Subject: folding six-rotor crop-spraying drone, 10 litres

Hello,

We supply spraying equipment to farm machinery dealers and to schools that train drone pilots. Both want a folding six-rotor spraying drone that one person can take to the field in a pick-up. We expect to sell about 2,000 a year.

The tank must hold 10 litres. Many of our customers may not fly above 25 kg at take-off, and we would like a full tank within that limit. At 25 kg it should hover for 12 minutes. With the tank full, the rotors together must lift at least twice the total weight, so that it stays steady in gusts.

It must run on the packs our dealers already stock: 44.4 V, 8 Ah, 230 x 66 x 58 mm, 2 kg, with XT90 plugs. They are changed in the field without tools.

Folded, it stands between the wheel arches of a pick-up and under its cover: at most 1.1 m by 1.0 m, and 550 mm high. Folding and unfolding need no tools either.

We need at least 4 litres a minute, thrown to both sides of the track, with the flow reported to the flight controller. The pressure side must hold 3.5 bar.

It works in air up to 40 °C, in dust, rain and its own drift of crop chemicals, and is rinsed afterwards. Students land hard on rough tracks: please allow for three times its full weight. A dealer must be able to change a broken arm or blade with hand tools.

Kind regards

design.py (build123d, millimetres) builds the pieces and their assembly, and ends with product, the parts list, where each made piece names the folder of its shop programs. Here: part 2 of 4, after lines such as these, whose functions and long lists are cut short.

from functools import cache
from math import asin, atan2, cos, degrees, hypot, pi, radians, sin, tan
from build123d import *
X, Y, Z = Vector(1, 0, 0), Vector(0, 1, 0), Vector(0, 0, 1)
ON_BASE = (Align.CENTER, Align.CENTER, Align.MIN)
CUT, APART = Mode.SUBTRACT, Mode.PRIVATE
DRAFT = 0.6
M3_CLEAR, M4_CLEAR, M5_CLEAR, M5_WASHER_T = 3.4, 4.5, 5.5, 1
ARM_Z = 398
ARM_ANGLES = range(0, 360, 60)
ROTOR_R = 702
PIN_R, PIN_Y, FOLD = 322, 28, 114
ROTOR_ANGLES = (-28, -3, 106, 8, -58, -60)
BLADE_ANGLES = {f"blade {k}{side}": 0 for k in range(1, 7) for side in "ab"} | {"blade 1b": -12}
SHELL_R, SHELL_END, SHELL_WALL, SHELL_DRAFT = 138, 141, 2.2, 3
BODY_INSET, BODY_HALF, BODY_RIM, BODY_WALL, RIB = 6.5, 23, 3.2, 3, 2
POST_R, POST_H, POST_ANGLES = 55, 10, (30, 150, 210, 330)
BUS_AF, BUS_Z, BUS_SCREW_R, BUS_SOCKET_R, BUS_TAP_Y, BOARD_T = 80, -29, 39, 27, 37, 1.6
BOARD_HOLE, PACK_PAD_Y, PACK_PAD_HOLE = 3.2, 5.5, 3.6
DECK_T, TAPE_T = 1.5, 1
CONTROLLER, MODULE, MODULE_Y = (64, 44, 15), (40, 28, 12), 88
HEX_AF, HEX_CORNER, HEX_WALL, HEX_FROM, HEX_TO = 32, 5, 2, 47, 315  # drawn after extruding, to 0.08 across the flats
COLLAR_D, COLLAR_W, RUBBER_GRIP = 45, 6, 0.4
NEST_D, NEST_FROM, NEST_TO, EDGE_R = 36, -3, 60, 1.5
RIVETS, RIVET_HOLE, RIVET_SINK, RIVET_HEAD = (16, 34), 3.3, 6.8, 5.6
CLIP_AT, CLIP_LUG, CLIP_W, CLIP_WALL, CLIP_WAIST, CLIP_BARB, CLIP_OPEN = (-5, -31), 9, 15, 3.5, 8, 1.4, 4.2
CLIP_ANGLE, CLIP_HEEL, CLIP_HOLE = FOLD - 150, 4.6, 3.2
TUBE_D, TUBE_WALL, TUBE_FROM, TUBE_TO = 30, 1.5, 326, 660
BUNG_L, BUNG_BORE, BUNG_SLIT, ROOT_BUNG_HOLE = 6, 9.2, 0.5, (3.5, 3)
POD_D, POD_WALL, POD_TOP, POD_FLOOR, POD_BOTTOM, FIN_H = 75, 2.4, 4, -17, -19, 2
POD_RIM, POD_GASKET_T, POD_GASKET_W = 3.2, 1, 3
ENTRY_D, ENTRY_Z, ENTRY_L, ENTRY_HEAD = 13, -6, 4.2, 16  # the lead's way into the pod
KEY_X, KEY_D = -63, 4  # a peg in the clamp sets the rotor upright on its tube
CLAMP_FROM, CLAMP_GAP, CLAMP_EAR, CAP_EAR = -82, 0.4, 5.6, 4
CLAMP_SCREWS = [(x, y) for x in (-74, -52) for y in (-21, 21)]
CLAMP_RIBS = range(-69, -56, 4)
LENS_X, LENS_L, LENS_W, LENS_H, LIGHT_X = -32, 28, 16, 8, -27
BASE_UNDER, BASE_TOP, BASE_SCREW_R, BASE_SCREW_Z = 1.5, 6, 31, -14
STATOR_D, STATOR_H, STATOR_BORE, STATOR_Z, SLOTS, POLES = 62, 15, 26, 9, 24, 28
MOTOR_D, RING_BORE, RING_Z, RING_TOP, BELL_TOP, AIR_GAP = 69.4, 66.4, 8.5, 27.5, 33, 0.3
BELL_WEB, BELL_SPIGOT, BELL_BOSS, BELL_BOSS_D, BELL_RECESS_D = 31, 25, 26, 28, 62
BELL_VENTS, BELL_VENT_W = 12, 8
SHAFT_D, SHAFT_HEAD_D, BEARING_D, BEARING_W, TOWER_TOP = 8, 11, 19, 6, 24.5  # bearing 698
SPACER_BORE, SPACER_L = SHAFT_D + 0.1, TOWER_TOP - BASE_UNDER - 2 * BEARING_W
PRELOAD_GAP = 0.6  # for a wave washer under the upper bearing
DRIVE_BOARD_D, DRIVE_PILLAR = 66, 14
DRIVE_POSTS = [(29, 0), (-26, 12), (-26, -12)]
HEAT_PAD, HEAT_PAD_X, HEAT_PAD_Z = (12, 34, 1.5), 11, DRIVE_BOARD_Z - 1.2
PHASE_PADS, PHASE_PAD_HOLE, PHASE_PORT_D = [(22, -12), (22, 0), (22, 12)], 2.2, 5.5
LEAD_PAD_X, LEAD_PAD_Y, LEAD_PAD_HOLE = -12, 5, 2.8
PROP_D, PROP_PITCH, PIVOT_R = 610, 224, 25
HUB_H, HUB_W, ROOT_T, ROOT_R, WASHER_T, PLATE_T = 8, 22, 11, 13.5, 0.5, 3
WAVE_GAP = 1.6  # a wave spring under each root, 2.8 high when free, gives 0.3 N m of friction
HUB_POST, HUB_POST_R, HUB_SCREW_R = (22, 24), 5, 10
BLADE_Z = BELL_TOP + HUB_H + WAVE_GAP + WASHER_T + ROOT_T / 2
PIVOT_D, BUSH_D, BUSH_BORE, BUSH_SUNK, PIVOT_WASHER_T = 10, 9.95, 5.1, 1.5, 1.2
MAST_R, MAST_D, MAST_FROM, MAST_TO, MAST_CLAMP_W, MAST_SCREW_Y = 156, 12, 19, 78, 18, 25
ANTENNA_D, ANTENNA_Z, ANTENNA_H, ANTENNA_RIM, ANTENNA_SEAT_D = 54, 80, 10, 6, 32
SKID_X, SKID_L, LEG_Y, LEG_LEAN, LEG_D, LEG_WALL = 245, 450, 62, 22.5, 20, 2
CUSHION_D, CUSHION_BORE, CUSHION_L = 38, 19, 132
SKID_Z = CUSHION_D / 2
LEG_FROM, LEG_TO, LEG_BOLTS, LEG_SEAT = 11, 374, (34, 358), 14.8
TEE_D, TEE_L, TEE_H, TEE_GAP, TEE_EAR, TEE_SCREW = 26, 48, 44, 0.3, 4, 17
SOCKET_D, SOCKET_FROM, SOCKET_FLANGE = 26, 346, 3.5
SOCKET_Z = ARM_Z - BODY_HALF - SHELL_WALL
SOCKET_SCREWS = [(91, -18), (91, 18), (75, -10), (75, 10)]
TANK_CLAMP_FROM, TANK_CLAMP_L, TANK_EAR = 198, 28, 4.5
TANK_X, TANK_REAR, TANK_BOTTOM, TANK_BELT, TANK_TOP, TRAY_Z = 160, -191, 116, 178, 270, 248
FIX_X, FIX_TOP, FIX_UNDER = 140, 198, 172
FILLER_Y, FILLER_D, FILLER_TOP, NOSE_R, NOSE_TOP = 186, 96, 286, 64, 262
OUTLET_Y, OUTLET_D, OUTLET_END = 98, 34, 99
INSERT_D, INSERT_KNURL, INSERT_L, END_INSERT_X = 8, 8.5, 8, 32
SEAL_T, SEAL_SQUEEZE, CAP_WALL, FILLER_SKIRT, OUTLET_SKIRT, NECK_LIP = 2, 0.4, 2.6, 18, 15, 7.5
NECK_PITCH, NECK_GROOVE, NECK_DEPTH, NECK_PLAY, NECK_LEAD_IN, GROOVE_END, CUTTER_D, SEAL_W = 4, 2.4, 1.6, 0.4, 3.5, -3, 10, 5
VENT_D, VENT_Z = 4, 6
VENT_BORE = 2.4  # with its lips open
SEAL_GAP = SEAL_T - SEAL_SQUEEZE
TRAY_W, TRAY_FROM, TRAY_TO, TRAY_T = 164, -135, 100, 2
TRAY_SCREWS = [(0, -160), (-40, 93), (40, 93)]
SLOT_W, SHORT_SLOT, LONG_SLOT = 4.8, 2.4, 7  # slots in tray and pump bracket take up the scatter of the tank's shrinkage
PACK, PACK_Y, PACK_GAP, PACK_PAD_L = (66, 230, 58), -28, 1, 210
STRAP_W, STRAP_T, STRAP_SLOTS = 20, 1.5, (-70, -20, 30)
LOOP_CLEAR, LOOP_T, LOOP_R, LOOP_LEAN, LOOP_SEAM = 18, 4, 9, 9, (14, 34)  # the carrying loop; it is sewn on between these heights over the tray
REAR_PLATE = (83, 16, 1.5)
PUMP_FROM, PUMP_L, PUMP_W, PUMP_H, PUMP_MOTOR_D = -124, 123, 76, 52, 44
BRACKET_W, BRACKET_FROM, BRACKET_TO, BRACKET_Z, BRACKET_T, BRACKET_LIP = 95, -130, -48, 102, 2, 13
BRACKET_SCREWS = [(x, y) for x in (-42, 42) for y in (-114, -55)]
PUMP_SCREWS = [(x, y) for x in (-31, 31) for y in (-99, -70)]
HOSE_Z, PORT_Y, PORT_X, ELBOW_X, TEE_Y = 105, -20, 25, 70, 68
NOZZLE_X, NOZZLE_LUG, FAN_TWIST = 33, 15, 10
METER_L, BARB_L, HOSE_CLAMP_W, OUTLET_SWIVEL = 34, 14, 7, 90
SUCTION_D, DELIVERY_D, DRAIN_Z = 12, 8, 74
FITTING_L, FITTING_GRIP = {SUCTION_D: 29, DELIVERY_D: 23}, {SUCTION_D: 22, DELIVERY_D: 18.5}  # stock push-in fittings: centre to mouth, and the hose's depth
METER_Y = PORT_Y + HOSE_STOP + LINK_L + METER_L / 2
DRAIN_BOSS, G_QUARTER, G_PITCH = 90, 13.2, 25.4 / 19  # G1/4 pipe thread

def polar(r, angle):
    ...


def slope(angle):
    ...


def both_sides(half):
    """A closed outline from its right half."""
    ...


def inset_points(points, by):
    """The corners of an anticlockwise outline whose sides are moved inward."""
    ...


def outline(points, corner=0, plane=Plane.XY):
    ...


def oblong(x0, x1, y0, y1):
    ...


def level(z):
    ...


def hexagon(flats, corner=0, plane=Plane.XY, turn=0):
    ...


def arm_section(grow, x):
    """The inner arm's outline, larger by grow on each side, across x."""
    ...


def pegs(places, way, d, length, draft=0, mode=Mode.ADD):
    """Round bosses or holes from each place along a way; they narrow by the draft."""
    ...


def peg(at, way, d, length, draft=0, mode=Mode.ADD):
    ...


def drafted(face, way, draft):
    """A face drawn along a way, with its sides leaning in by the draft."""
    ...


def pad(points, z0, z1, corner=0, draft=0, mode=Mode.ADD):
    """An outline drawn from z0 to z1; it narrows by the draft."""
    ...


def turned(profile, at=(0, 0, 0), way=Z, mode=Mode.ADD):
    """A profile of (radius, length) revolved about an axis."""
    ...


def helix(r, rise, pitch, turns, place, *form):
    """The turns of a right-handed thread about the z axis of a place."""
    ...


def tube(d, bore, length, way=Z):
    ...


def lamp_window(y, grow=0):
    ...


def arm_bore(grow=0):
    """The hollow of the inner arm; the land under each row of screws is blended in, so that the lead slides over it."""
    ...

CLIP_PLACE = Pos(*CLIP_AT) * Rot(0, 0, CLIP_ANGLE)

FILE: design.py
def clip_reach():
    """From the clip's bolt to the axis of the arm before it, when that is folded."""
    folded = Rot(0, 0, -60) * Pos(PIN_R, PIN_Y) * Rot(0, 0, FOLD) * Pos(0, -PIN_Y)
    return (CLIP_PLACE.inverse() * Pos(-PIN_R, 0) * folded).position.X


def stowage_clip_moulding():
    """Two like jaws reach past the tube's middle; it takes 15 to 40 N to pull it out, by the nylon's moisture."""
    reach, ear, r = clip_reach(), CLIP_LUG + CLIP_WALL, TUBE_D / 2
    neck, waist, barb = 9, reach - r - CLIP_WALL, (r ** 2 - (r - CLIP_BARB) ** 2) ** 0.5

    def cell(column, row, rib=1.6):
        ends = [neck - 1 + (waist - neck + 1 + rib) * n / 4 - gap for n, gap in ((column, 0), (column + 1, rib))]
        highs = [(2 * (ear + (CLIP_WAIST - ear) * (x - neck) / (waist - neck)) - 2 * rib) / 3 for x in ends]
        low, high = ([(x, row * h + side * (h - rib) / 2) for x, h in zip(ends, highs)] for side in (-1, 1))
        return low + high[::-1]

    with BuildPart() as clip:
        with BuildSketch(Plane.XZ) as side:
            Polygon((-4, 0), (reach, 0), (reach, CLIP_WAIST), (waist, CLIP_WAIST), (neck, ear), (-4, ear), align=None)
            with Locations((reach, 0)):
                Circle(r + CLIP_WALL)
                Polygon(*oblong(barb + 0.5, 2 * r, -2 * r, 2 * r), align=None, mode=CUT)
                Polygon((barb, r - CLIP_BARB), (barb + 1, r - CLIP_BARB), (17, r + 2), (16, r + 5), (barb, r - CLIP_BARB + CLIP_WALL), align=None)  # barb and lead-in
                Circle(r, mode=CUT)
            mirror(about=Plane.XZ)
            Polygon(*oblong(-5, CLIP_HEEL, -CLIP_LUG, CLIP_LUG), align=None, mode=CUT)
            Polygon(*oblong(reach, reach + r, CLIP_BARB - r, r - CLIP_BARB), align=None, mode=CUT)
        for way in (Y, -Y):
            add(drafted(side.sketch.face(), way * CLIP_W / 2, DRAFT))
            add([drafted(outline(cell(column, row), 0, Plane.XZ.offset(-way.Y * CLIP_W / 2)), way * (1.5 - CLIP_W / 2), 1) for column in range(4) for row in (-1, 0, 1)], mode=CUT)
    return clip.part


def make_stowage_clip():
    with BuildPart() as clip:
        add(stowage_clip_moulding())
        Hole(CLIP_HOLE / 2)
    return clip.part


def make_root_bung():
    """Squeezes an arm's lead; it is slit, to go on behind the plugs."""
    x, y = ROOT_BUNG_HOLE
    with BuildPart() as bung:
        extrude(arm_bore(RUBBER_GRIP), BUNG_L, Z)
        peg((x, y), Z, BUNG_BORE, BUNG_L, mode=CUT)
        pad(oblong(x + 2, x + 2 + BUNG_SLIT, y, HEX_AF), 0, BUNG_L, mode=CUT)
    return bung.part


def make_tip_bung():
    """Seals the lead into the pod's wall; the wires are bedded in silicone where they pass it."""
    r = ENTRY_D / 2 + RUBBER_GRIP
    return round_part([(BUNG_BORE / 2, ENTRY_L - BUNG_L), (ENTRY_HEAD / 2, ENTRY_L - BUNG_L), (ENTRY_HEAD / 2, 0), (r, 0), (r, ENTRY_L - 1), (r - 0.6, ENTRY_L), (BUNG_BORE / 2, ENTRY_L)])


# Pod and motor

def base_screws():
    return [polar(BASE_SCREW_R, a) for a in range(45, 360, 90)]


def hub_screws():
    return [polar(HUB_SCREW_R, a) for a in range(45, 360, 90)]


def clamp_half(side, to, ear):
    """Half of the clamp round the carbon tube, with its ribs and two flanges."""
    r = TUBE_D / 2 + POD_WALL
    ribs = [(r + rise, x + along) for x in CLAMP_RIBS for rise, along in ((0, -1.1), (1, -0.8), (1, 0.8), (0, 1.1))]
    turned([(0, CLAMP_FROM), (r, CLAMP_FROM), *ribs, (r, to), (0, to)], way=X)
    pad(oblong(CLAMP_FROM + 0.1, to - 0.1, -25, 25), side * CLAMP_GAP, side * 20, 0, 1.5, Mode.INTERSECT)
    pad(oblong(CLAMP_FROM + 2, -46, -25.5, 25.5), side * CLAMP_GAP, side * (CLAMP_GAP + ear), 4, 2)


def pod_casting():
    r, stop = POD_D / 2, TUBE_TO - ROTOR_R
    with BuildPart() as pod:
        clamp_half(-1, -28, CLAMP_EAR)
        turned([(0, POD_BOTTOM), (r - 2, POD_BOTTOM), (r - 0.5, POD_BOTTOM + 1.5), (r, -3), (r, -CLAMP_GAP), (r - 0.15, POD_RIM), (0, POD_RIM)])
        pad(oblong(LENS_X - LENS_L / 2 - 1, LENS_X + LENS_L / 2 + 1, -LENS_W / 2 - 1, LENS_W / 2 + 1), 1 - TUBE_D / 2, POD_BOTTOM - FIN_H, 6, 3)
        pad(oblong(LENS_X - LENS_L / 2 + 2.5, LIGHT_X - 6, 2.5 - LENS_W / 2, LENS_W / 2 - 2.5), POD_BOTTOM - FIN_H, POD_FLOOR - 1.4, 3, 3, CUT)
        for x in range(-12, 31, 6):
            half = min((33 ** 2 - x ** 2) ** 0.5, 15 if x > 14 else r)
            pad(oblong(x - 1.1, x + 1.1, -round(half), round(half)), POD_BOTTOM, POD_BOTTOM - FIN_H, 0, 5)
        add(Rot(0, 0, 45) * round_part([(0, POD_FLOOR), (r - POD_WALL - 1.8, POD_FLOOR), (r - POD_WALL - 0.8, POD_FLOOR + 1), (r - POD_WALL, POD_RIM), (0, POD_RIM)]), mode=CUT)
        pad(oblong(HEAT_PAD_X - HEAT_PAD[0] / 2, HEAT_PAD_X + HEAT_PAD[0] / 2, -HEAT_PAD[1] / 2, HEAT_PAD[1] / 2), HEAT_PAD_Z, POD_FLOOR, 1, -10)
        pegs([(*at, BASE_UNDER) for at in base_screws()], -Z, 9, BASE_UNDER - POD_FLOOR + 0.5, -2.2)
        for a in range(45, 360, 90):
            web = [polar(BASE_SCREW_R, a - 7.5), polar(r - 2.1, a - 11), polar(r - 2.1, a), polar(r - 2.1, a + 11), polar(BASE_SCREW_R, a + 7.5)]
            pad(web, BASE_UNDER, POD_FLOOR - 0.2, 0, -2.2)
        peg((stop, 0, 0), -X, TUBE_D, 50, mode=CUT)
        pad(oblong(stop - 1, -r - 0.05, -ENTRY_HEAD / 2 - 1, ENTRY_HEAD / 2 + 1), 0, ENTRY_Z, 0, 1.5, CUT)
        peg((stop - 1, 0, ENTRY_Z), X, ENTRY_HEAD + 1, -r - stop + 0.8, mode=CUT)
        peg((KEY_X, 0, -TUBE_D / 2 - 0.2), Z, KEY_D - 0.05, TUBE_WALL + 0.2, 2)
        pegs([(*at, POD_BOTTOM) for at in base_screws()], Z, 6.4, BASE_SCREW_Z - POD_BOTTOM, 3, CUT)
        pegs([(*at, BASE_SCREW_Z) for at in base_screws()], Z, M3_CLEAR + 0.1, BASE_UNDER - BASE_SCREW_Z, -1.8, CUT)
        peg((LIGHT_X, 0, POD_FLOOR), -Z, 8, POD_FLOOR - POD_BOTTOM + FIN_H, 3, CUT)
    return pod.part


def make_pod():
    with BuildPart() as pod:
        add(pod_casting())
        pegs(CLAMP_SCREWS, -Z, 3, 10, mode=CUT)
        peg((-POD_D / 2 - 1, 0, ENTRY_Z), X, ENTRY_D, ENTRY_L + 2, mode=CUT)
    return pod.part


def make_pod_gasket():
    return tube(POD_D, POD_D - 2 * POD_GASKET_W, POD_GASKET_T)


def make_clamp_cap():
    end = -POD_D / 2 - 0.3
    with BuildPart() as trough:
        peg((end, 0, 0), -X, TUBE_D, 50)
        pad(oblong(end - 50, end - 2.6, -20, 20), 0, 20, 0, 2, Mode.INTERSECT)
    with BuildPart() as cap:
        clamp_half(1, end, CAP_EAR)
        add(trough.part, mode=CUT)
        peg((end, 0, ENTRY_Z), -X, ENTRY_HEAD + 1, 4, mode=CUT)
        pegs(CLAMP_SCREWS, Z, M3_CLEAR + 0.35, CAP_EAR + 1, 2, CUT)
    return cap.part


def make_pod_lens():
    plan = oblong(-LENS_L / 2, LENS_L / 2, -LENS_W / 2, LENS_W / 2)
    with BuildPart() as lens:
        for inset, mode in ((0, Mode.ADD), (1.6, CUT)):
            with BuildPart(mode=mode) as form:
                pad(inset_points(plan, inset), 0, inset - LENS_H, 6 - inset, 8)
                fillet(form.faces().sort_by(Axis.Z)[0].edges(), 3 - inset)
    return lens.part


# Outlines of the turned pieces as (radius, height), each from its free end toward the chuck
BASE_R, BASE_SPIGOT_R, SEAT_R, TOWER_BORE_R = POD_D / 2 - 0.5, POD_D / 2 - POD_WALL - 0.3, BEARING_D / 2 + 0.01, 8.25
BASE_ABOVE = [(STATOR_BORE / 2 - 0.5, TOWER_TOP), (STATOR_BORE / 2 - 0.03, TOWER_TOP - 0.5), (STATOR_BORE / 2 - 0.03, STATOR_Z), (15, STATOR_Z), (15, BASE_TOP),
              (BASE_R - 0.5, BASE_TOP), (BASE_R, BASE_TOP - 0.5), (BASE_R, POD_TOP)]
BASE_BELOW = [(BASE_SPIGOT_R - 0.5, BASE_UNDER), (BASE_SPIGOT_R, BASE_UNDER + 0.5), (BASE_SPIGOT_R, POD_TOP)]
UPPER_SEAT = [(SEAT_R + 0.3, TOWER_TOP), (SEAT_R, TOWER_TOP - 0.5), *[(r, TOWER_TOP - BEARING_W - PRELOAD_GAP) for r in (SEAT_R, TOWER_BORE_R)]]
LOWER_SEAT = [(SEAT_R + 0.3, BASE_UNDER), (SEAT_R, BASE_UNDER + 0.5), *[(r, BASE_UNDER + BEARING_W) for r in (SEAT_R, TOWER_BORE_R)]]
BELL_BELOW = [(RING_BORE / 2 - 0.3, BELL_SPIGOT), (RING_BORE / 2 + 0.04, BELL_SPIGOT + 0.6), (RING_BORE / 2 + 0.04, RING_TOP), (MOTOR_D / 2, RING_TOP), (MOTOR_D / 2, BELL_TOP - 1)]
BELL_BORE, SHAFT_END, SHAFT_HEAD = SHAFT_D - 0.03, BASE_UNDER + 0.4, 2
SHAFT_OUTLINE = [(SHAFT_D / 2 - 0.3, SHAFT_END), (SHAFT_D / 2, SHAFT_END + 0.6), (SHAFT_D / 2, BELL_TOP), (SHAFT_HEAD_D / 2, BELL_TOP), (SHAFT_HEAD_D / 2, BELL_TOP + SHAFT_HEAD)]
SHAFT_THREAD, SHAFT_HOLE = 9, 12


def make_motor_base():
    with BuildPart() as base:
        turned(BASE_ABOVE + BASE_BELOW[::-1] + LOWER_SEAT + UPPER_SEAT[::-1])
        pegs(base_screws() + DRIVE_POSTS, Z, 3, BASE_TOP, mode=CUT)
        pegs(PHASE_PADS, Z, PHASE_PORT_D, BASE_TOP, mode=CUT)
    return base.part


def make_bell():
    """The posts between its vents are a fan: air enters under the rotor ring, rises between the coils and is flung out here."""
    with BuildPart() as bell:
        turned([(BELL_BORE / 2, TOWER_TOP), (SHAFT_HEAD_D / 2, TOWER_TOP), (SHAFT_HEAD_D / 2, BELL_BOSS), (BELL_BOSS_D / 2, BELL_BOSS), (BELL_BOSS_D / 2, BELL_WEB),
                (BELL_RECESS_D / 2, BELL_WEB), (BELL_RECESS_D / 2, BELL_SPIGOT), *BELL_BELOW, (MOTOR_D / 2 - 1, BELL_TOP), (BELL_BORE / 2, BELL_TOP)])
        pegs(hub_screws(), Z, 3, BELL_TOP, mode=CUT)
        with PolarLocations(RING_BORE / 2, BELL_VENTS):
            Box(BELL_VENT_W, BELL_VENT_W, BELL_WEB, align=ON_BASE, mode=CUT)
    return bell.part


def make_rotor_ring():
    return tube(MOTOR_D, RING_BORE, RING_TOP - RING_Z)


def make_shaft():
    with BuildPart() as shaft:
        turned([(0, SHAFT_END), *SHAFT_OUTLINE, (0, BELL_TOP + SHAFT_HEAD)])
        turned([(0, 0), (2, 0), (2, SHAFT_THREAD), (1.65, SHAFT_THREAD), (1.65, SHAFT_HOLE - 1), (0, SHAFT_HOLE)], (0, 0, SHAFT_END), mode=CUT)
    return shaft.part


def make_bearing_spacer():
    """Lets the shaft's screw clamp the inner rings without loading the balls."""
    return tube(SHAFT_HEAD_D, SPACER_BORE, SPACER_L)


def make_drive_board():
    with BuildPart() as board:
        with BuildSketch() as plan:
            Circle(DRIVE_BOARD_D / 2)
            with Locations(*base_screws()):
                Circle(6, mode=CUT)
            fillet([v for v in plan.vertices() if abs(v.Y) > 1 and hypot(v.X, v.Y) > DRIVE_BOARD_D / 2 - 0.01], 1)
        extrude(amount=BOARD_T)
        pegs(DRIVE_POSTS, Z, BOARD_HOLE, BOARD_T, mode=CUT)
        pegs(PHASE_PADS, Z, PHASE_PAD_HOLE, BOARD_T, mode=CUT)
        pegs([(LEAD_PAD_X, side * LEAD_PAD_Y) for side in (1, -1)], Z, LEAD_PAD_HOLE, BOARD_T, mode=CUT)
    return board.part


def hub_outline():
    with BuildSketch() as plan:
        SlotCenterToCenter(2 * PIVOT_R, HUB_W)
        Circle(18.5)
        fillet([v for v in plan.vertices() if abs(v.X) < PIVOT_R - 1], 6)
    return plan.face()


def make_hub():
    with BuildPart() as hub:
        extrude(hub_outline(), HUB_H, Z)
        with BuildSketch(level(HUB_H)):
            RectangleRounded(*HUB_POST, HUB_POST_R)
        extrude(amount=ROOT_T + 2 * WASHER_T + WAVE_GAP)
        Hole(SHAFT_HEAD_D / 2 + 0.05)
        with Locations(*hub_screws()):
            Hole(M3_CLEAR / 2)
        with PolarLocations(PIVOT_R, 2):
            Hole(2.5)
        pegs([(x, 0, HUB_H) for x in (-PIVOT_R, PIVOT_R)], -Z, PIVOT_D, BUSH_SUNK, mode=CUT)
    return hub.part


def hub_plate_blank():
    with BuildPart() as plate:
        with BuildSketch():
            add(hub_outline())
            Circle(3.5, mode=CUT)
            with Locations(*hub_screws()):
                Circle(M3_CLEAR / 2, mode=CUT)
            with PolarLocations(15.5, 2):
                SlotOverall(12, 4, rotation=90, mode=CUT)
        extrude(amount=PLATE_T)
    return plate.part


def make_hub_plate():
    with BuildPart() as plate:
        add(hub_plate_blank())
        with PolarLocations(PIVOT_R, 2):
            Hole(PIVOT_D / 2)
    return plate.part


def blade_swing():
    """How far a blade folds until its neck meets the hub's post."""
    x, y = PIVOT_R - HUB_POST[0] / 2 + HUB_POST_R, HUB_POST[1] / 2 - HUB_POST_R
    return int(180 - degrees(asin((ROOT_R + HUB_POST_R) / hypot(x, y)) + atan2(y, x)))


# Masts

def mast_saddle():
    """The upper half of a clamp round the inner arm."""
    extrude(arm_section(MAST_FROM - HEX_AF / 2, -MAST_CLAMP_W), 2 * MAST_CLAMP_W)
    pad(oblong(-MAST_CLAMP_W, MAST_CLAMP_W, -MAST_SCREW_Y - 6, MAST_SCREW_Y + 6), 0, CLAMP_GAP + CAP_EAR)
    pad(oblong(-MAST_CLAMP_W / 2, MAST_CLAMP_W / 2, -MAST_SCREW_Y - 5, MAST_SCREW_Y + 5), CLAMP_GAP, MAST_FROM + 1, 5, 1, Mode.INTERSECT)
    extrude(arm_section(0, -MAST_CLAMP_W), 2 * MAST_CLAMP_W, mode=CUT)
    pegs([(0, y) for y in (-MAST_SCREW_Y, MAST_SCREW_Y)], Z, M3_CLEAR, 5, mode=CUT)


def make_mast_strap():
    with BuildPart() as strap:
        mast_saddle()
    return strap.part


def make_mast_foot():
    with BuildPart() as foot:
        mast_saddle()
        peg((0, 0, MAST_FROM - 1), Z, MAST_D + 4.6, 17, 1)
        peg((0, 0, MAST_FROM), Z, MAST_D + 0.06, 16, -0.5, CUT)
    return foot.part


def make_mast():
    return tube(MAST_D, MAST_D - 2, MAST_TO - MAST_FROM)


def make_antenna_seat():
    top = ANTENNA_Z - MAST_TO
    with BuildPart() as seat:
        peg(Z * top, -Z, ANTENNA_SEAT_D, top, 2)
        peg((0, 0, 0), -Z, MAST_D + 4.6, 9, 1)
        peg((0, 0, 0), -Z, MAST_D + 0.06, 9, -0.5, CUT)
    return seat.part


# Landing gear

LEG_PLACE = Pos(SKID_X, 0, SKID_Z) * Rot(0, -LEG_LEAN, 0)


def level_flange(points, z, thick, corner):
    """A flange that lies level in the aircraft, on a piece that is drawn along its leg."""
    extrude(LEG_PLACE.inverse() * outline(points, corner, level(z)), thick / cos(radians(LEG_LEAN)), Z)


def level_holes(points, z, d):
    with Locations(*[LEG_PLACE.inverse() * Pos(*at, z) for at in points]):
        Cylinder(d / 2, 10, mode=CUT)


def make_leg():
    with BuildPart() as leg:
        add(tube(LEG_D, LEG_D - 2 * LEG_WALL, LEG_TO - LEG_FROM))
        pegs([(-LEG_D, 0, z - LEG_FROM) for z in LEG_BOLTS], X, 3.2, 2 * LEG_D, mode=CUT)
    return leg.part


def make_skid():
    return tube(LEG_D, LEG_D - 2 * LEG_WALL, SKID_L - 4)


def make_cushion():
    return tube(CUSHION_D, CUSHION_BORE, CUSHION_L)


def leg_socket_moulding():
    with BuildPart() as socket:
        peg((0, 0, SOCKET_FROM), Z, SOCKET_D - 0.3, 50, -DRAFT)
        pad(oblong(0.15 - LEG_SEAT, LEG_SEAT - 0.15, -3.5, 3.5), SOCKET_FROM, SOCKET_FROM + 50, 0, -DRAFT)
        split(bisect_by=Plane(LEG_PLACE.inverse() * Pos(0, 0, SOCKET_Z)), keep=Keep.BOTTOM)
        level_flange([(71, -14), (88, -23.5), (98, -23.5), (118, -6), (118, 6), (98, 23.5), (88, 23.5), (71, 14)], SOCKET_Z - SOCKET_FLANGE, SOCKET_FLANGE, 3)
        peg((0, 0, LEG_TO), -Z, LEG_D + 0.06, LEG_TO - SOCKET_FROM, -0.5, CUT)
        peg((0, 0, LEG_TO), Z, LEG_D - 2, 20, -DRAFT, CUT)
    return socket.part


def make_leg_socket():
    with BuildPart() as socket:
        add(leg_socket_moulding())
        level_holes(SOCKET_SCREWS, SOCKET_Z, 4.2)
        peg((-LEG_D, 0, LEG_BOLTS[1]), X, 3.2, 2 * LEG_D, mode=CUT)
    return socket.part


PINCH_Y, PINCH_X, PINCH_Z = LEG_D / 2 + 7, 4.3, TANK_CLAMP_FROM + TANK_CLAMP_L / 2
PINCH_SLIT = oblong(-1.2, 1.2, 0, PINCH_Y + 7)
PINCH_END = Plane((0, PINCH_Y + 5, PINCH_Z), z_dir=(0, 1, slope(3)))  # the ears' ends lean, as the mould's halves shut on each other between them


def tank_clamp_moulding():
    low, high = TANK_CLAMP_FROM, TANK_CLAMP_FROM + TANK_CLAMP_L
    with BuildPart() as clamp:
        peg((0, 0, low), Z, TEE_D, TANK_CLAMP_L, DRAFT)
        level_flange(oblong(FIX_X - 7, FIX_X + 22, -9, 9), FIX_TOP, TANK_EAR, 3)
        pad(oblong(-PINCH_X - 0.1, PINCH_X + 0.1, LEG_D / 2, PINCH_Y + 6), low, high, 0, DRAFT)
        split(bisect_by=PINCH_END, keep=Keep.BOTTOM)
        peg((0, 0, low - 5), Z, LEG_D, TANK_CLAMP_L + 5, mode=CUT)
        pad(PINCH_SLIT, low, high, 0, DRAFT, CUT)
    return clamp.part


def make_tank_clamp():
    with BuildPart() as clamp:
        add(tank_clamp_moulding())
        level_holes([(FIX_X, 0)], FIX_TOP, M5_CLEAR)
        peg((-6, PINCH_Y, PINCH_Z), X, M3_CLEAR, 12, mode=CUT)
    return clamp.part


def make_tee_half():
    with BuildPart() as tee:
        peg((0, -TEE_L / 2, 0), Y, TEE_D + 0.6, TEE_L)
        peg((0, 0, 0), Z, TEE_D - 0.4, TEE_H)
        peg((0, 0, LEG_BOLTS[0]), X, 8, LEG_SEAT, 1)
        extrude(outline(both_sides([(TEE_SCREW + 5, 5), (TEE_SCREW + 5, TEE_SCREW + 4), (10, TEE_H - 10)]), 3, Plane.YZ), TEE_EAR, taper=1)
        split(bisect_by=Plane.YZ.offset(TEE_GAP))
        peg((0, -TEE_L / 2, 0), Y, LEG_D, TEE_L, mode=CUT)
        peg((0, 0, LEG_FROM), Z, LEG_D, TEE_H, mode=CUT)
        peg((0, 0, 0), Z, LEG_D - 2, LEG_FROM, mode=CUT)
        pegs([(0, -TEE_SCREW, TEE_SCREW), (0, TEE_SCREW, TEE_SCREW), (0, 0, LEG_BOLTS[0])], X, M3_CLEAR, TEE_D, mode=CUT)
    return tee.part


# Fittings of the tank

def screw_cap(d, skirt, lobes):
    """A cap without its thread, mouth downward and its ceiling at z = 0."""
    r, bore, lead_in = d / 2 + CAP_WALL, d / 2 + NECK_PLAY - NECK_DEPTH, NECK_LEAD_IN - skirt
    turned([(0, 0), (bore - 0.05, 0), (bore + 0.12, lead_in), (d / 2 + 0.6, lead_in), (d / 2 + 0.8, -skirt), (r + 0.3, -skirt), (r, CAP_WALL - 1), (r - 1, CAP_WALL), (0, CAP_WALL)])
    for angle in range(0, 360, 360 // lobes):
        pad([polar(r - 1, angle - 110 / lobes), polar(r + 1.8, angle - 60 / lobes), polar(r + 1.8, angle + 60 / lobes), polar(r - 1, angle + 110 / lobes)], -skirt, 1, 0, 1)


def cap_groove(skirt):
    """The height at which a cap's groove starts, on the -y side, and its turns."""
    turns = skirt // NECK_PITCH
    return GROOVE_END - turns * NECK_PITCH, turns


def groove_turns(d, skirt):
    """What a disc cutter takes from a cap; it flares the flanks a little."""
    (start, turns), root_r = cap_groove(skirt), d / 2 + NECK_PLAY
    mouth, middle, root = (NECK_GROOVE + share * CUTTER_D / d for share in (1, 0.45, 0.25))
    cutter = Pos(0, CUTTER_D / 2 - root_r, GROOVE_END) * Solid.make_cylinder(CUTTER_D / 2 + 0.04, middle, level(-middle / 2))
    return helix(root_r - NECK_DEPTH, NECK_DEPTH, NECK_PITCH, turns, Pos(0, 0, start) * Rot(0, 0, -90), mouth, root, 0) + [cutter]


def feather_edge(d, skirt):
    """The arc on which the cutter takes off the thin start of a cap's thread."""
    rise = NECK_LEAD_IN - skirt + NECK_GROOVE / 2 - cap_groove(skirt)[0]
    return Rot(0, 0, 360 * rise / NECK_PITCH - 90) * Edge.make_circle((d - CUTTER_D) / 2 + NECK_PLAY + 0.1, end_angle=55)


def cut_cap_thread(d, skirt):  # milled for want of an unscrewing core
    for turn in groove_turns(d, skirt):
        add(turn, mode=CUT)
    with BuildSketch(level(NECK_LEAD_IN - skirt)) as start:
        SlotArc(feather_edge(d, skirt), CUTTER_D)
    extrude(start.sketch, NECK_GROOVE / 2, both=True, mode=CUT)


def filler_cap_moulding():
    with BuildPart() as cap:
        screw_cap(FILLER_D, FILLER_SKIRT, 12)
        with BuildSketch(level(CAP_WALL)):
            Circle(FILLER_D / 2 - 2)
            Circle(FILLER_D / 2 - 9, mode=CUT)
            with PolarLocations(FILLER_D / 4, 3, 90):
                Rectangle(FILLER_D / 3, 9)
        extrude(amount=1)
        peg((0, 0, CAP_WALL), Z, 26, VENT_Z, 2)
        peg((0, 0, 0), Z, 21, VENT_Z, 2, CUT)
        Hole(VENT_D / 2)
    return cap.part


def make_filler_cap():
    with BuildPart() as cap:
        add(filler_cap_moulding())
        cut_cap_thread(FILLER_D, FILLER_SKIRT)
    return cap.part


def outlet_cap_moulding():
    with BuildPart() as cap:
        screw_cap(OUTLET_D, OUTLET_SKIRT, 10)
        peg((0, 0, 0), Z, G_QUARTER + 6, OUTLET_END - SEAL_GAP - DRAIN_BOSS, 1)
        peg((0, 0, 0), Z, G_QUARTER - 1.6, OUTLET_SKIRT, 1, CUT)
    return cap.part


def make_outlet_cap():
    with BuildPart() as cap:
        add(outlet_cap_moulding())
        Hole(G_QUARTER / 2)
        cut_cap_thread(OUTLET_D, OUTLET_SKIRT)
    return cap.part


def cap_seal(d):
    """A flat ring that is squeezed into its cap's bore and stays there."""
    return tube(d + 2 * (NECK_PLAY - NECK_DEPTH + RUBBER_GRIP), d - 2 * SEAL_W, SEAL_T)


def make_filler_seal():  # 40 Shore A, so that a hand closes it
    return cap_seal(FILLER_D)


def make_outlet_seal():
    return cap_seal(OUTLET_D)


def make_tether_ring():
    with BuildPart() as ring:
        with BuildSketch() as plan:
            Circle(FILLER_D / 2 + 5)
            with Locations((0, FILLER_D / 2 + 5)):
                SlotCenterToCenter(10, 12, rotation=90)
            fillet([v for v in plan.vertices() if 1 < v.Y < FILLER_D / 2 + 6], 2)
            Circle(FILLER_D / 2 - RUBBER_GRIP, mode=CUT)
            with Locations((0, FILLER_D / 2 + 10)):
                Circle(2, mode=CUT)
        extrude(amount=SEAL_T)
    return ring.part


def make_battery_tray():
    tab = TRAY_SCREWS[0][1] - 10
    with BuildPart() as tray:
        with BuildSketch():
            add(outline(both_sides([(20, tab), (34, TRAY_FROM), (TRAY_W / 2, TRAY_FROM), (TRAY_W / 2, TRAY_TO)]), 8))
            for side in (1, -1):
                with Locations(*[(side * 33, y) for y in range(-88, 73, 20)]):
                    SlotOverall(52, 5, rotation=-side * 35, mode=CUT)
                with Locations(*[(side * x, y) for x in (PACK[0] + 1.5, PACK[0] + 9) for y in STRAP_SLOTS]):
                    SlotCenterToCenter(STRAP_W + 2, 3.5, rotation=90, mode=CUT)
            with Locations(*[(0, y) for y in STRAP_SLOTS]):
                SlotCenterToCenter(STRAP_W + 2, 3.5, rotation=90, mode=CUT)
            with Locations(TRAY_SCREWS[0]):
                SlotCenterToCenter(LONG_SLOT, SLOT_W, rotation=90, mode=CUT)
            with Locations(*TRAY_SCREWS[1:]):
                SlotCenterToCenter(SHORT_SLOT, SLOT_W, mode=CUT)
        extrude(amount=TRAY_T)
    return tray.part

def make_rear_plate():
    with BuildPart() as plate:
        with BuildSketch():
            RectangleRounded(*REAR_PLATE[:2], 1.5)
            Circle(M4_CLEAR / 2, mode=CUT)
        extrude(amount=REAR_PLATE[2])
    return plate.part


def make_pump_bracket():
    middle = (BRACKET_SCREWS[0][1] + BRACKET_SCREWS[1][1]) / 2
    with BuildPart() as bracket:
        pad(oblong(-BRACKET_W / 2, BRACKET_W / 2, BRACKET_FROM, BRACKET_TO), 0, BRACKET_T)
        pad(oblong(-BRACKET_W / 2, BRACKET_W / 2, BRACKET_FROM, BRACKET_FROM + BRACKET_T), 0, BRACKET_LIP)
        fillet(bracket.edges().filter_by(Axis.X).sort_by_distance((0, BRACKET_FROM + BRACKET_T, BRACKET_T))[0], BRACKET_T)
        fillet(bracket.edges().filter_by(Axis.X).sort_by_distance((0, BRACKET_FROM, 0))[0], 2 * BRACKET_T)
        with BuildSketch():
            for x, y in BRACKET_SCREWS:
                with Locations((x, y)):
                    SlotCenterToCenter(SHORT_SLOT, SLOT_W, rotation=degrees(atan2(y - middle, x)))
        extrude(amount=BRACKET_T, mode=CUT)
        pegs(PUMP_SCREWS, Z, M3_CLEAR, BRACKET_T, mode=CUT)
    return bracket.part


# Standard parts

def cap_screw(d, length):
    head, key = {3: (5.5, 2.5), 4: (7, 3), 5: (8.5, 4)}[d]
    with BuildPart() as screw:
        turned([(0, -length), (0.38 * d, -length), (d / 2, 0.12 * d - length), (d / 2, 0), (head / 2, 0), (head / 2, 0.9 * d), (head / 2 - 0.1 * d, d), (0, d)])
        extrude(hexagon(key, 0, level(0.45 * d)), d, mode=CUT)
    return screw.part


def button_screw(d, length):
    with BuildPart() as screw:
        with BuildSketch(Plane.XZ):
            with BuildLine():
                Polyline((0.39 * d, 0.55 * d), (0, 0.55 * d), (0, -length), (0.38 * d, -length), (d / 2, 0.12 * d - length), (d / 2, 0), (0.95 * d, 0), (0.95 * d, 0.08 * d))
                RadiusArc((0.95 * d, 0.08 * d), (0.39 * d, 0.55 * d), -d)
            make_face()
        revolve(axis=Axis.Z)
        extrude(hexagon(d / 2 + 0.5, 0, level(0.22 * d)), d, mode=CUT)
    return screw.part


def tapping_screw(d, length):
    with BuildPart() as screw:
        turned([(0, -length), (0.1 * d, -length), (d / 2, 0.8 * d - length), (d / 2, 0), (0.95 * d, 0), (0.95 * d, 0.48 * d), (0.62 * d, 0.83 * d), (0, 0.83 * d)])
        with BuildSketch(level(0.38 * d)):
            Rectangle(d, 0.22 * d)
            Rectangle(0.22 * d, d)
        extrude(amount=d, mode=CUT)
    return screw.part


def lock_nut(d):
    flats, thread, high = {3: (5.5, 2.4, 4), 5: (8, 4.7, 6.2)}[d]
    with BuildPart() as nut:
        extrude(hexagon(flats), thread)
        peg((0, 0, thread), Z, 0.94 * flats, high - thread, 15)
        Hole(d / 2)
    return nut.part


def pillar(length):
    """A male-female M3 standoff; its stud points down from z = 0."""
    with BuildPart() as piece:
        extrude(hexagon(5), length)
        peg((0, 0, 0), -Z, 3, 4)
        peg((0, 0, length), -Z, 3, 6, mode=CUT)
    return piece.part


def round_part(profile, way=Z):
    with BuildPart() as piece:
        turned(profile, way=way)
    return piece.part


def grommet(bore, hole):
    r = hole / 2
    return round_part([(bore / 2, -1.5), (r + 1.3, -1.5), (r + 2, 0), (r, 0), (r, SHELL_WALL), (r + 2, SHELL_WALL), (r + 1.3, SHELL_WALL + 1.5), (bore / 2, SHELL_WALL + 1.5)])


RIVET_R = (NEST_D - RIVET_SINK + RIVET_HEAD) / 2


def make_tube_rivet():
    """A countersunk blind rivet as set."""
    r, grip = RIVET_HOLE / 2, RIVET_R - TUBE_D / 2 + TUBE_WALL + 0.1
    return round_part([(0.9, 0), (RIVET_HEAD / 2, 0), (r, r - RIVET_HEAD / 2), (r, -grip), (r + 0.7, -grip - 0.1), (r + 0.7, -grip - 1), (r - 0.3, -grip - 2), (0, -grip - 2), (0, -1), (0.9, -1)])


def make_tank_insert():  # the knurl, which melts 0.25 a side into the pocket's wall, is drawn at its root
    """Two knurled bands, a groove between them that the melt fills, and a pilot."""
    r = INSERT_D / 2
    return round_part([(2, 0), (r, 0), (r, -2.7), (r - 0.6, -2.7), (r - 0.6, -4), (r, -4), (r, 1.2 - INSERT_L), (r - 0.5, -INSERT_L), (2, -INSERT_L)])


def make_blade_spring():
    """A wave spring of 0.3 strip as it sits, with its crests at z = 0."""
    low = 0.2 - WAVE_GAP
    wave = [(-x, z) for x, z in ((11, 0), (9.5, 0), (6.5, low), (5, low), (1, 0))]
    wave += [(-x, z) for x, z in reversed(wave)]
    with BuildPart() as spring:
        extrude(outline(wave + [(x, z - 0.3) for x, z in reversed(wave)], 0, Plane.XZ), HUB_W / 2, both=True)
        add(tube(21.5, 16.3, 2 * WAVE_GAP, -Z), mode=Mode.INTERSECT)
    return spring.part


def o_ring(bore, cord):
    with BuildPart() as ring:
        Torus((bore + cord) / 2, cord / 2)
    return ring.part


def case(size, corner, edge=0):
    with BuildPart() as piece:
        with BuildSketch():
            RectangleRounded(*size[:2], corner)
        extrude(amount=size[2])
        if edge:
            fillet(piece.faces().sort_by(Axis.Z)[-1].edges(), edge)
    return piece.part


# Bought units

def make_stator():
    with BuildPart() as stator:
        with BuildSketch(level(STATOR_Z)):
            Circle(STATOR_D / 2)
            Circle(STATOR_D / 2 - 1.4, mode=CUT)
            with PolarLocations(STATOR_D / 2, SLOTS, 180 / SLOTS):
                Rectangle(4, 1.8, mode=CUT)
            with PolarLocations(23.5, SLOTS):
                Rectangle(13.5, 2.8)
            Circle(17.5)
            Circle(STATOR_BORE / 2, mode=CUT)
        extrude(amount=STATOR_H)
    return stator.part


def make_winding():
    with BuildPart() as coil:
        pad([(18.5, -2.2), (29, -3.5), (29, 3.5), (18.5, 2.2)], STATOR_Z - 2.5, STATOR_Z + STATOR_H + 2.5)
        fillet([e for e in coil.edges() if 10 < e.length < 11], 2)
        pad(oblong(18, 30, -1.4, 1.4), STATOR_Z, STATOR_Z + STATOR_H, mode=CUT)
    with BuildPart() as winding:
        turned(oblong(17.6, 19, STATOR_Z - 2, STATOR_Z - 0.6))
        with PolarLocations(0, SLOTS):
            add(coil.part)
    return winding.part


def make_magnets():
    outer, inner = RING_BORE / 2 - 0.03, STATOR_D / 2 + AIR_GAP
    with BuildPart() as magnets:
        turned(oblong(inner, outer, STATOR_Z, BELL_SPIGOT))
        with BuildSketch(level(STATOR_Z)):
            with PolarLocations(inner, POLES):
                Rectangle(6, 1.4)
        extrude(amount=STATOR_H, mode=CUT)
    return magnets.part


def controller_ports():
    """Each JST GH socket of the flight controller: its mouth on the case, the way out, and its pins."""
    x, y, z = CONTROLLER[0] / 2, CONTROLLER[1] / 2, 8
    return {"M1": ((24, y, z), Y, 2), "M2": ((12, y, z), Y, 2), "power": ((0, y, z), Y, 6), "M3": ((-12, y, z), Y, 2),
            "M4": ((-26, -y, z), -Y, 2), "M5": ((-16, -y, z), -Y, 2), "radio": ((-5, -y, z), -Y, 3), "lamp": ((5, -y, z), -Y, 4), "M6": ((16, -y, z), -Y, 2),
            "GNSS 1": ((x, 13, z), X, 4), "pump": ((x, -13, z), X, 2), "flow": ((-x, 0, z), -X, 3), "GNSS 2": ((-x, 13, z), -X, 4)}


def make_flight_controller():
    with BuildPart() as controller:
        add(case(CONTROLLER, 2.5, 1.5))
        for mouth, way, pins in controller_ports().values():
            with Locations(Plane(mouth, x_dir=Z, z_dir=way)):
                Box(4.4, 1.25 * pins + 1.5, 6.4, mode=CUT)
    return controller.part


def make_status_lamp():
    with BuildPart() as lamp:
        extrude(lamp_window(4 - SHELL_END, -0.05), 4.5)
        extrude(lamp_window(11 - SHELL_END, 2), 6.2)
        extrude(lamp_window(6 - SHELL_END, -0.05), 2)
    return lamp.part


def make_antenna():
    r = ANTENNA_D / 2
    with BuildPart() as antenna:
        with BuildSketch(Plane.XZ) as profile:
            with BuildLine():
                Polyline((0, ANTENNA_H), (0, 0), (r, 0), (r, ANTENNA_RIM))
                TangentArc((0, ANTENNA_H), (r, ANTENNA_RIM), tangent=(1, 0))
            make_face()
            fillet(profile.vertices().group_by(Axis.X)[-1], ANTENNA_RIM / 2)
        revolve(axis=Axis.Z)
    return antenna.part


def make_pack():
    with BuildPart() as pack:
        Box(*PACK, align=ON_BASE)
        fillet(pack.edges(), 5)
    return pack.part


def make_balance_plug():
    with BuildPart() as plug:
        pad(oblong(-8, 8, -6, 0), 0, 2)
        pad(oblong(-8, 8, -6, -4), -6, 0)
        pad(oblong(-9.9, 9.9, -8, -2.3), -6, -20, 1)
    return plug.part


def make_strap():
    x, top = PACK[0] + PACK_GAP / 2, TRAY_T + TAPE_T + PACK[2]
    with BuildPart() as strap:
        with BuildSketch(Plane.XZ):
            for grow, mode in ((STRAP_T, Mode.ADD), (0, CUT)):
                with BuildLine():
                    FilletPolyline((-x - grow, -grow), (-x - grow, top + grow), (x + grow, top + grow), (x + grow, -grow), radius=5 + grow)
                    Line((x + grow, -grow), (-x - grow, -grow))
                make_face(mode=mode)
        extrude(amount=STRAP_W / 2, both=True)
    return strap.part


def make_carrying_strap():
    """A strap with a stiff loop that stands clear above the packs, stayed in its middle."""
    side, top = PACK[0] + PACK_GAP / 2 + STRAP_T, TRAY_T + TAPE_T + PACK[2] + STRAP_T
    with BuildPart() as strap:
        add(make_strap())
        with BuildSketch(Plane.XZ):
            for grow, mode in ((LOOP_T, Mode.ADD), (0, CUT)):
                half = [(side + grow, LOOP_SEAM[0]), (side + grow, LOOP_SEAM[1]), (side + grow + 2, top - 12), (side + grow + 2 - LOOP_LEAN, top + LOOP_CLEAR + grow)]
                with BuildLine():
                    loop = FilletPolyline(*both_sides(half), radius=LOOP_R + grow)
                    Line(loop @ 1, loop @ 0)
                make_face(mode=mode)
            with Locations((0, top)):
                Rectangle(LOOP_T, LOOP_CLEAR, align=(Align.CENTER, Align.MIN))
        extrude(amount=STRAP_W / 2, both=True)
    return strap.part


PUMP_Z = BRACKET_Z + BRACKET_T + 1 + PUMP_MOTOR_D / 2
PUMP_HEAD = PUMP_FROM + 80


def push_in_ports(*ports):
    """The sockets of a push-in fitting about its centre, each given by its way out and its hose."""
    for way, d in ports:
        r, length, body = 0.75 * d + 1.4, FITTING_L[d], 0.75 * FITTING_GRIP[d]
        turned([(0, 0), (r - 1, 0), (r - 1, -1.5), (d / 2 + 1.2, -1.5), (d / 2 + 1.2, -3), (r, -3), (r, -body), (d / 2 + 1.6, -body - 1.5), (d / 2 + 1.6, -length), (0, -length)], way * length, way)
    for way, d in ports:
        peg(way * FITTING_L[d], -way, d, FITTING_GRIP[d], mode=CUT)
        peg(way * FITTING_L[d], -way, hose_bore(d) - abs(way.Y) / 2, FITTING_L[d] + 2, mode=CUT)


def barbs(centre, axis, shoulder):
    """Two barbs for the suction hose's bore, back to back, with the passage between them."""
    r = hose_bore(SUCTION_D) / 2
    teeth = [(r + rise, shoulder + BARB_L - back) for tooth in (9, 4.5) for rise, back in ((0, tooth), (0.3, tooth))]
    for way in (axis, -axis):
        turned([(0, shoulder - 6), (r + 2, shoulder - 6), (r + 2, shoulder), (r, shoulder), *teeth, (r - 0.4, shoulder + BARB_L), (0, shoulder + BARB_L)], centre, way)
    peg(Vector(centre) - axis * (shoulder + BARB_L), axis, 2 * r - 2.4, 2 * (shoulder + BARB_L), mode=CUT)


def hose_bore(d):
    return {SUCTION_D: 8, DELIVERY_D: 5}[d]


def make_pump():
    low, foot = HOSE_Z - 7, BRACKET_Z + BRACKET_T
    cover = [(0, PORT_Y + 2), *[(x, y) for x in (-13.5, 13.5) for y in (PORT_Y - 8, PUMP_HEAD + 3.5)]]
    with BuildPart() as pump:
        turned([(0, 0), (PUMP_MOTOR_D / 2 - 2, 0), (PUMP_MOTOR_D / 2, 2), (PUMP_MOTOR_D / 2, PUMP_HEAD - PUMP_FROM), (0, PUMP_HEAD - PUMP_FROM)], (0, PUMP_FROM, PUMP_Z), Y)
        extrude(outline(oblong(-24, 24, low - 0.5, low + PUMP_H - 0.5), 7, Plane.XZ.offset(-PUMP_FROM - PUMP_L)), PUMP_FROM + PUMP_L - PUMP_HEAD)
        pad(oblong(-PUMP_W / 2, PUMP_W / 2, PUMP_SCREWS[0][1] - 7, PUMP_SCREWS[1][1] + 7), foot, foot + 3, 5)
        pad(both_sides([(16.8, PUMP_HEAD + 0.3), (16.8, PORT_Y - 2), (8, PORT_Y + 6)]), low, low - 2, 3)  # valve cover
        pad(oblong(-9, 9, PUMP_HEAD + 3, PUMP_HEAD + 15), low, low - 3.5, 5)
        pegs([(*at, low - 2) for at in cover], -Z, 4.5, 1.3, 20)
        for x in (-PUMP_MOTOR_D / 2 - 2.5, PUMP_MOTOR_D / 2 + 2.5):  # tie rods
            peg((x, PUMP_FROM + 1, PUMP_Z - 5), Y, 3, PUMP_HEAD - PUMP_FROM + 7)
            pegs([(0.96 * x, y, PUMP_Z - 5) for y in (PUMP_FROM + 3, PUMP_HEAD + 0.5)], Y, 7, 5)
        barbs((0, PORT_Y, HOSE_Z), X, PORT_X)
        pegs([(*at, foot) for at in PUMP_SCREWS], Z, M3_CLEAR, 3, mode=CUT)
        turned([(0, 0), (1.5, 0), (1.5, 1.95), (3.05, 1.95), (3.05, 6), (14.5, 6), (14.5, 60), (3.05, 60), (3.05, 84), (8, 84), (8, 96), (0, 96)], (0, PUMP_FROM, PUMP_Z), Y, CUT)
    return pump.part


def make_pump_rotor():
    with BuildPart() as rotor:
        turned([(0, 2), (3, 2), (3, 6.05), (14, 6.05), (14, 59.95), (3, 59.95), (3, 86), (0, 86)], way=Y)
        peg((0, 86, -1.5), Y, 12, 8)
    return rotor.part


def fitting(*ports):
    size = max(d for _, d in ports) + 4
    with BuildPart() as piece:
        peg((0, 0, -size / 2), Z, size, size)
        push_in_ports(*ports)
    return piece.part


def make_outlet_elbow():
    seat = DRAIN_BOSS - DRAIN_Z
    with BuildPart() as piece:
        turned([(0, -8), (6, -8), (7.8, -6), (7.8, seat), (G_QUARTER / 2, seat), (G_QUARTER / 2, seat + 6.5), (0, seat + 6.5)])
        extrude(hexagon(17, 0, level(seat - 4)), 4)
        push_in_ports((X, SUCTION_D))
        peg((0, 0, -4.5), Z, 9, seat + 12, mode=CUT)
    return piece.part


def make_flow_meter():
    with BuildPart() as meter:
        turned([(0, -12), (15, -12), (16, -11), (16, 9), (0, 9)])
        pegs([(*polar(16, a), -10) for a in range(45, 360, 90)], Z, 6, 8)
        barbs((0, 0, 0), Y, METER_L / 2)
        peg((0, 0, -5), Z, 24, 10, mode=CUT)
    return meter.part


def make_nozzle():
    """Throws from straight down to 65 degrees outward, under the skid; its slot is turned so that the two sheets pass each other."""
    stem = NOZZLE_X - FITTING_L[DELIVERY_D] + FITTING_GRIP[DELIVERY_D]
    with BuildPart() as nozzle:
        turned([(0, 7), (7, 7), (7, -10), (10, -10), (10, -18), (5, -19), (4, -24), (0, -24)])
        peg((0, 0, 0), -X, DELIVERY_D, stem)
        pad(oblong(0, NOZZLE_LUG, -3.5, 3.5), -3, 5)
        peg((NOZZLE_LUG, 0, -3), Z, 10, TANK_BOTTOM - HOSE_Z + 3)
        peg((NOZZLE_LUG, 0, -3), Z, M4_CLEAR, 20, mode=CUT)
        peg((0, 0, 0), -X, 5, stem, mode=CUT)
        turned([(0, 3), (3, 3), (3, -20), (0.8, -22), (0.8, -24), (0, -24)], mode=CUT)
        add(Rot(0, 0, FAN_TWIST) * drafted(outline([(0, -24), (5, -24), (5, -23.8), (0, -21.5)], 0, Plane.XZ.offset(0.5)), Y, 0), mode=CUT)
    return nozzle.part


def hose(d, path, ends):
    """A hose as it lies between two fittings, with the straight length that each of them takes."""
    with BuildPart() as piece:
        with BuildSketch(Plane(path @ 0, z_dir=path % 0)):
            Circle(d / 2)
            Circle(hose_bore(d) / 2, mode=CUT)
        sweep(path=path)
        for face, length in zip(piece.faces().filter_by(GeomType.PLANE).sort_by_distance(path @ 0), ends):
            extrude(face, length)
    return piece.part


def make_suction_hose():
    """Leaves the outlet forward and turns back to the flow meter in one wide half circle, so that it doesn't kink."""
    leaves, end = Vector(polar(1, OUTLET_SWIVEL)), Vector(-ELBOW_X, METER_Y + METER_L / 2 + BARB_L, HOSE_Z)
    start = Vector(0, OUTLET_Y, DRAIN_Z) + leaves * FITTING_L[SUCTION_D]
    with BuildLine() as path:
        bend = TangentArc(start, (end.X, start.Y, end.Z), tangent=leaves)
        Line(bend @ 1, end)
    return hose(SUCTION_D, path.wire(), (FITTING_GRIP[SUCTION_D], BARB_L))


def make_delivery_hose():
    start, end = Vector(ELBOW_X, PORT_Y + FITTING_L[DELIVERY_D], HOSE_Z), Vector(0, TEE_Y - FITTING_L[DELIVERY_D], HOSE_Z)
    with BuildLine() as path:
        first = TangentArc(start, (start + end) / 2, tangent=Y)
        TangentArc(first @ 1, end, tangent=first % 1)
    return hose(DELIVERY_D, path.wire(), [FITTING_GRIP[DELIVERY_D]] * 2)


def make_strainer():
    r = FILLER_D / 2 - NECK_LIP - 0.3
    with BuildPart() as strainer:
        turned([(r - 1, 1.2), (r + 2.2, 1.2), (r + 2.2, 0), (r, 0), (r - 8, -45), (0, -45), (0, -44), (r - 9, -44), (r - 1, 0)])
        with Locations((0, 0, -45)), GridLocations(5, 1, 9, 1):
            Box(1.5, 44, 4, mode=CUT)
    return strainer.part


def make_vent_valve():
    """Lets air in as the pump draws, and no liquid out."""
    r, bore = VENT_D / 2, VENT_BORE / 2
    return round_part([(bore, -6), (bore + 0.5, -6), (2.5, -1.2), (5, -1.2), (5, 0), (r, 0), (r, CAP_WALL), (r + 0.6, CAP_WALL), (r - 0.3, CAP_WALL + 1.2), (bore, CAP_WALL + 1.2)])


def make_outlet_filter():
    with BuildPart() as screen:
        peg((0, 0, 0), Z, OUTLET_D - 2 * SEAL_W + 1, 1)
        with GridLocations(2.6, 1, 5, 1):
            Box(1.8, 15, 6, mode=CUT)
    return screen.part


def make_hose_clip():
    with BuildPart() as clip:
        pad(oblong(-5, 5, -16, 5), 0, 1.5, 2)
        peg((-4.5, -16, 5.6), X, 11, 9)
        peg((-5, -16, 5.6), X, 8, 10, mode=CUT)
        peg((0, 0, 0), Z, M4_CLEAR, 2, mode=CUT)
    return clip.part


def make_hose_clamp():
    """A band with one ear, which is pinched to close it over hose and barb."""
    r, band = SUCTION_D / 2, 0.6
    with BuildPart() as clamp:
        peg((0, 0, 0), Z, SUCTION_D + 2 * band, HOSE_CLAMP_W)
        pad(oblong(0, r + 3, -2.5, 2.5), 0, HOSE_CLAMP_W)
        pad(oblong(0, r + 3 - band, band - 2.5, 2.5 - band), 0, HOSE_CLAMP_W, mode=CUT)
        peg((0, 0, 0), Z, SUCTION_D, HOSE_CLAMP_W, mode=CUT)
    return clamp.part


# Places

def facing(at, way):
    return Location(Plane(Vector(at), z_dir=way))


ARMS = [Pos(0, 0, ARM_Z) * Rot(0, 0, a) for a in ARM_ANGLES]
HINGES = [arm * Pos(PIN_R, 0) for arm in ARMS]
PODS = [arm * Pos(ROTOR_R, 0) for arm in ARMS]
ROTORS = [pod * Rot(0, 0, turn - a) for pod, turn, a in zip(PODS, ROTOR_ANGLES, ARM_ANGLES)]
PIVOTS = [rotor * Rot(0, 0, a) * Pos(PIVOT_R, 0, BLADE_Z) for rotor in ROTORS for a in (0, 180)]
BLADES = [pivot * Rot(0, 0, angle) for pivot, angle in zip(PIVOTS, BLADE_ANGLES.values())]
MASTS = [arm * Pos(MAST_R, 0) for arm in ARMS[::3]]
SIDES = [Rot(0, 0, 0), Rot(0, 0, 180)]
LEGS = [side * Pos(0, y) * LEG_PLACE for side in SIDES for y in (-LEG_Y, LEG_Y)]
CENTRE, FLIP = ARMS[0], Rot(180, 0, 0)
DECK_Z = ARM_Z + BODY_HALF + POST_H
CONTROLLER_Z, MODULE_Z = DECK_Z + DECK_T + TAPE_T, ARM_Z + BODY_HALF + TAPE_T
PACK_X, PACK_Z, PACK_REAR = (PACK[0] + PACK_GAP) / 2, TRAY_Z + TRAY_T + TAPE_T, PACK_Y - PACK[1] / 2
SIX = range(1, 7)
STRAPS = ["Carrying strap-1", "Strap-1"]


def point(place, *at):
    return [round(v, 2) for v in (place * Pos(*at)).position]


def heading(place, way):
    return [round(v, 5) for v in (place * Pos(Vector(way))).position - place.position]


def copies(name, k, each=1):
    """The k-th set of copies of a piece."""
    return [f"{name}-{(k - 1) * each + i}" for i in range(1, each + 1)]


# Product data

def made(folder, material, finish, **more):
    return {"folder": folder, "material": material, "finish": finish, **more}


def bought(name, finish, grams, **more):
    return {"bought": name, "finish": finish, "grams": grams, **more}


def thread(male, d, pitch, start, end):
    return {"male": male, "d": d, "pitch": pitch, "from": list(start), "to": list(end)}
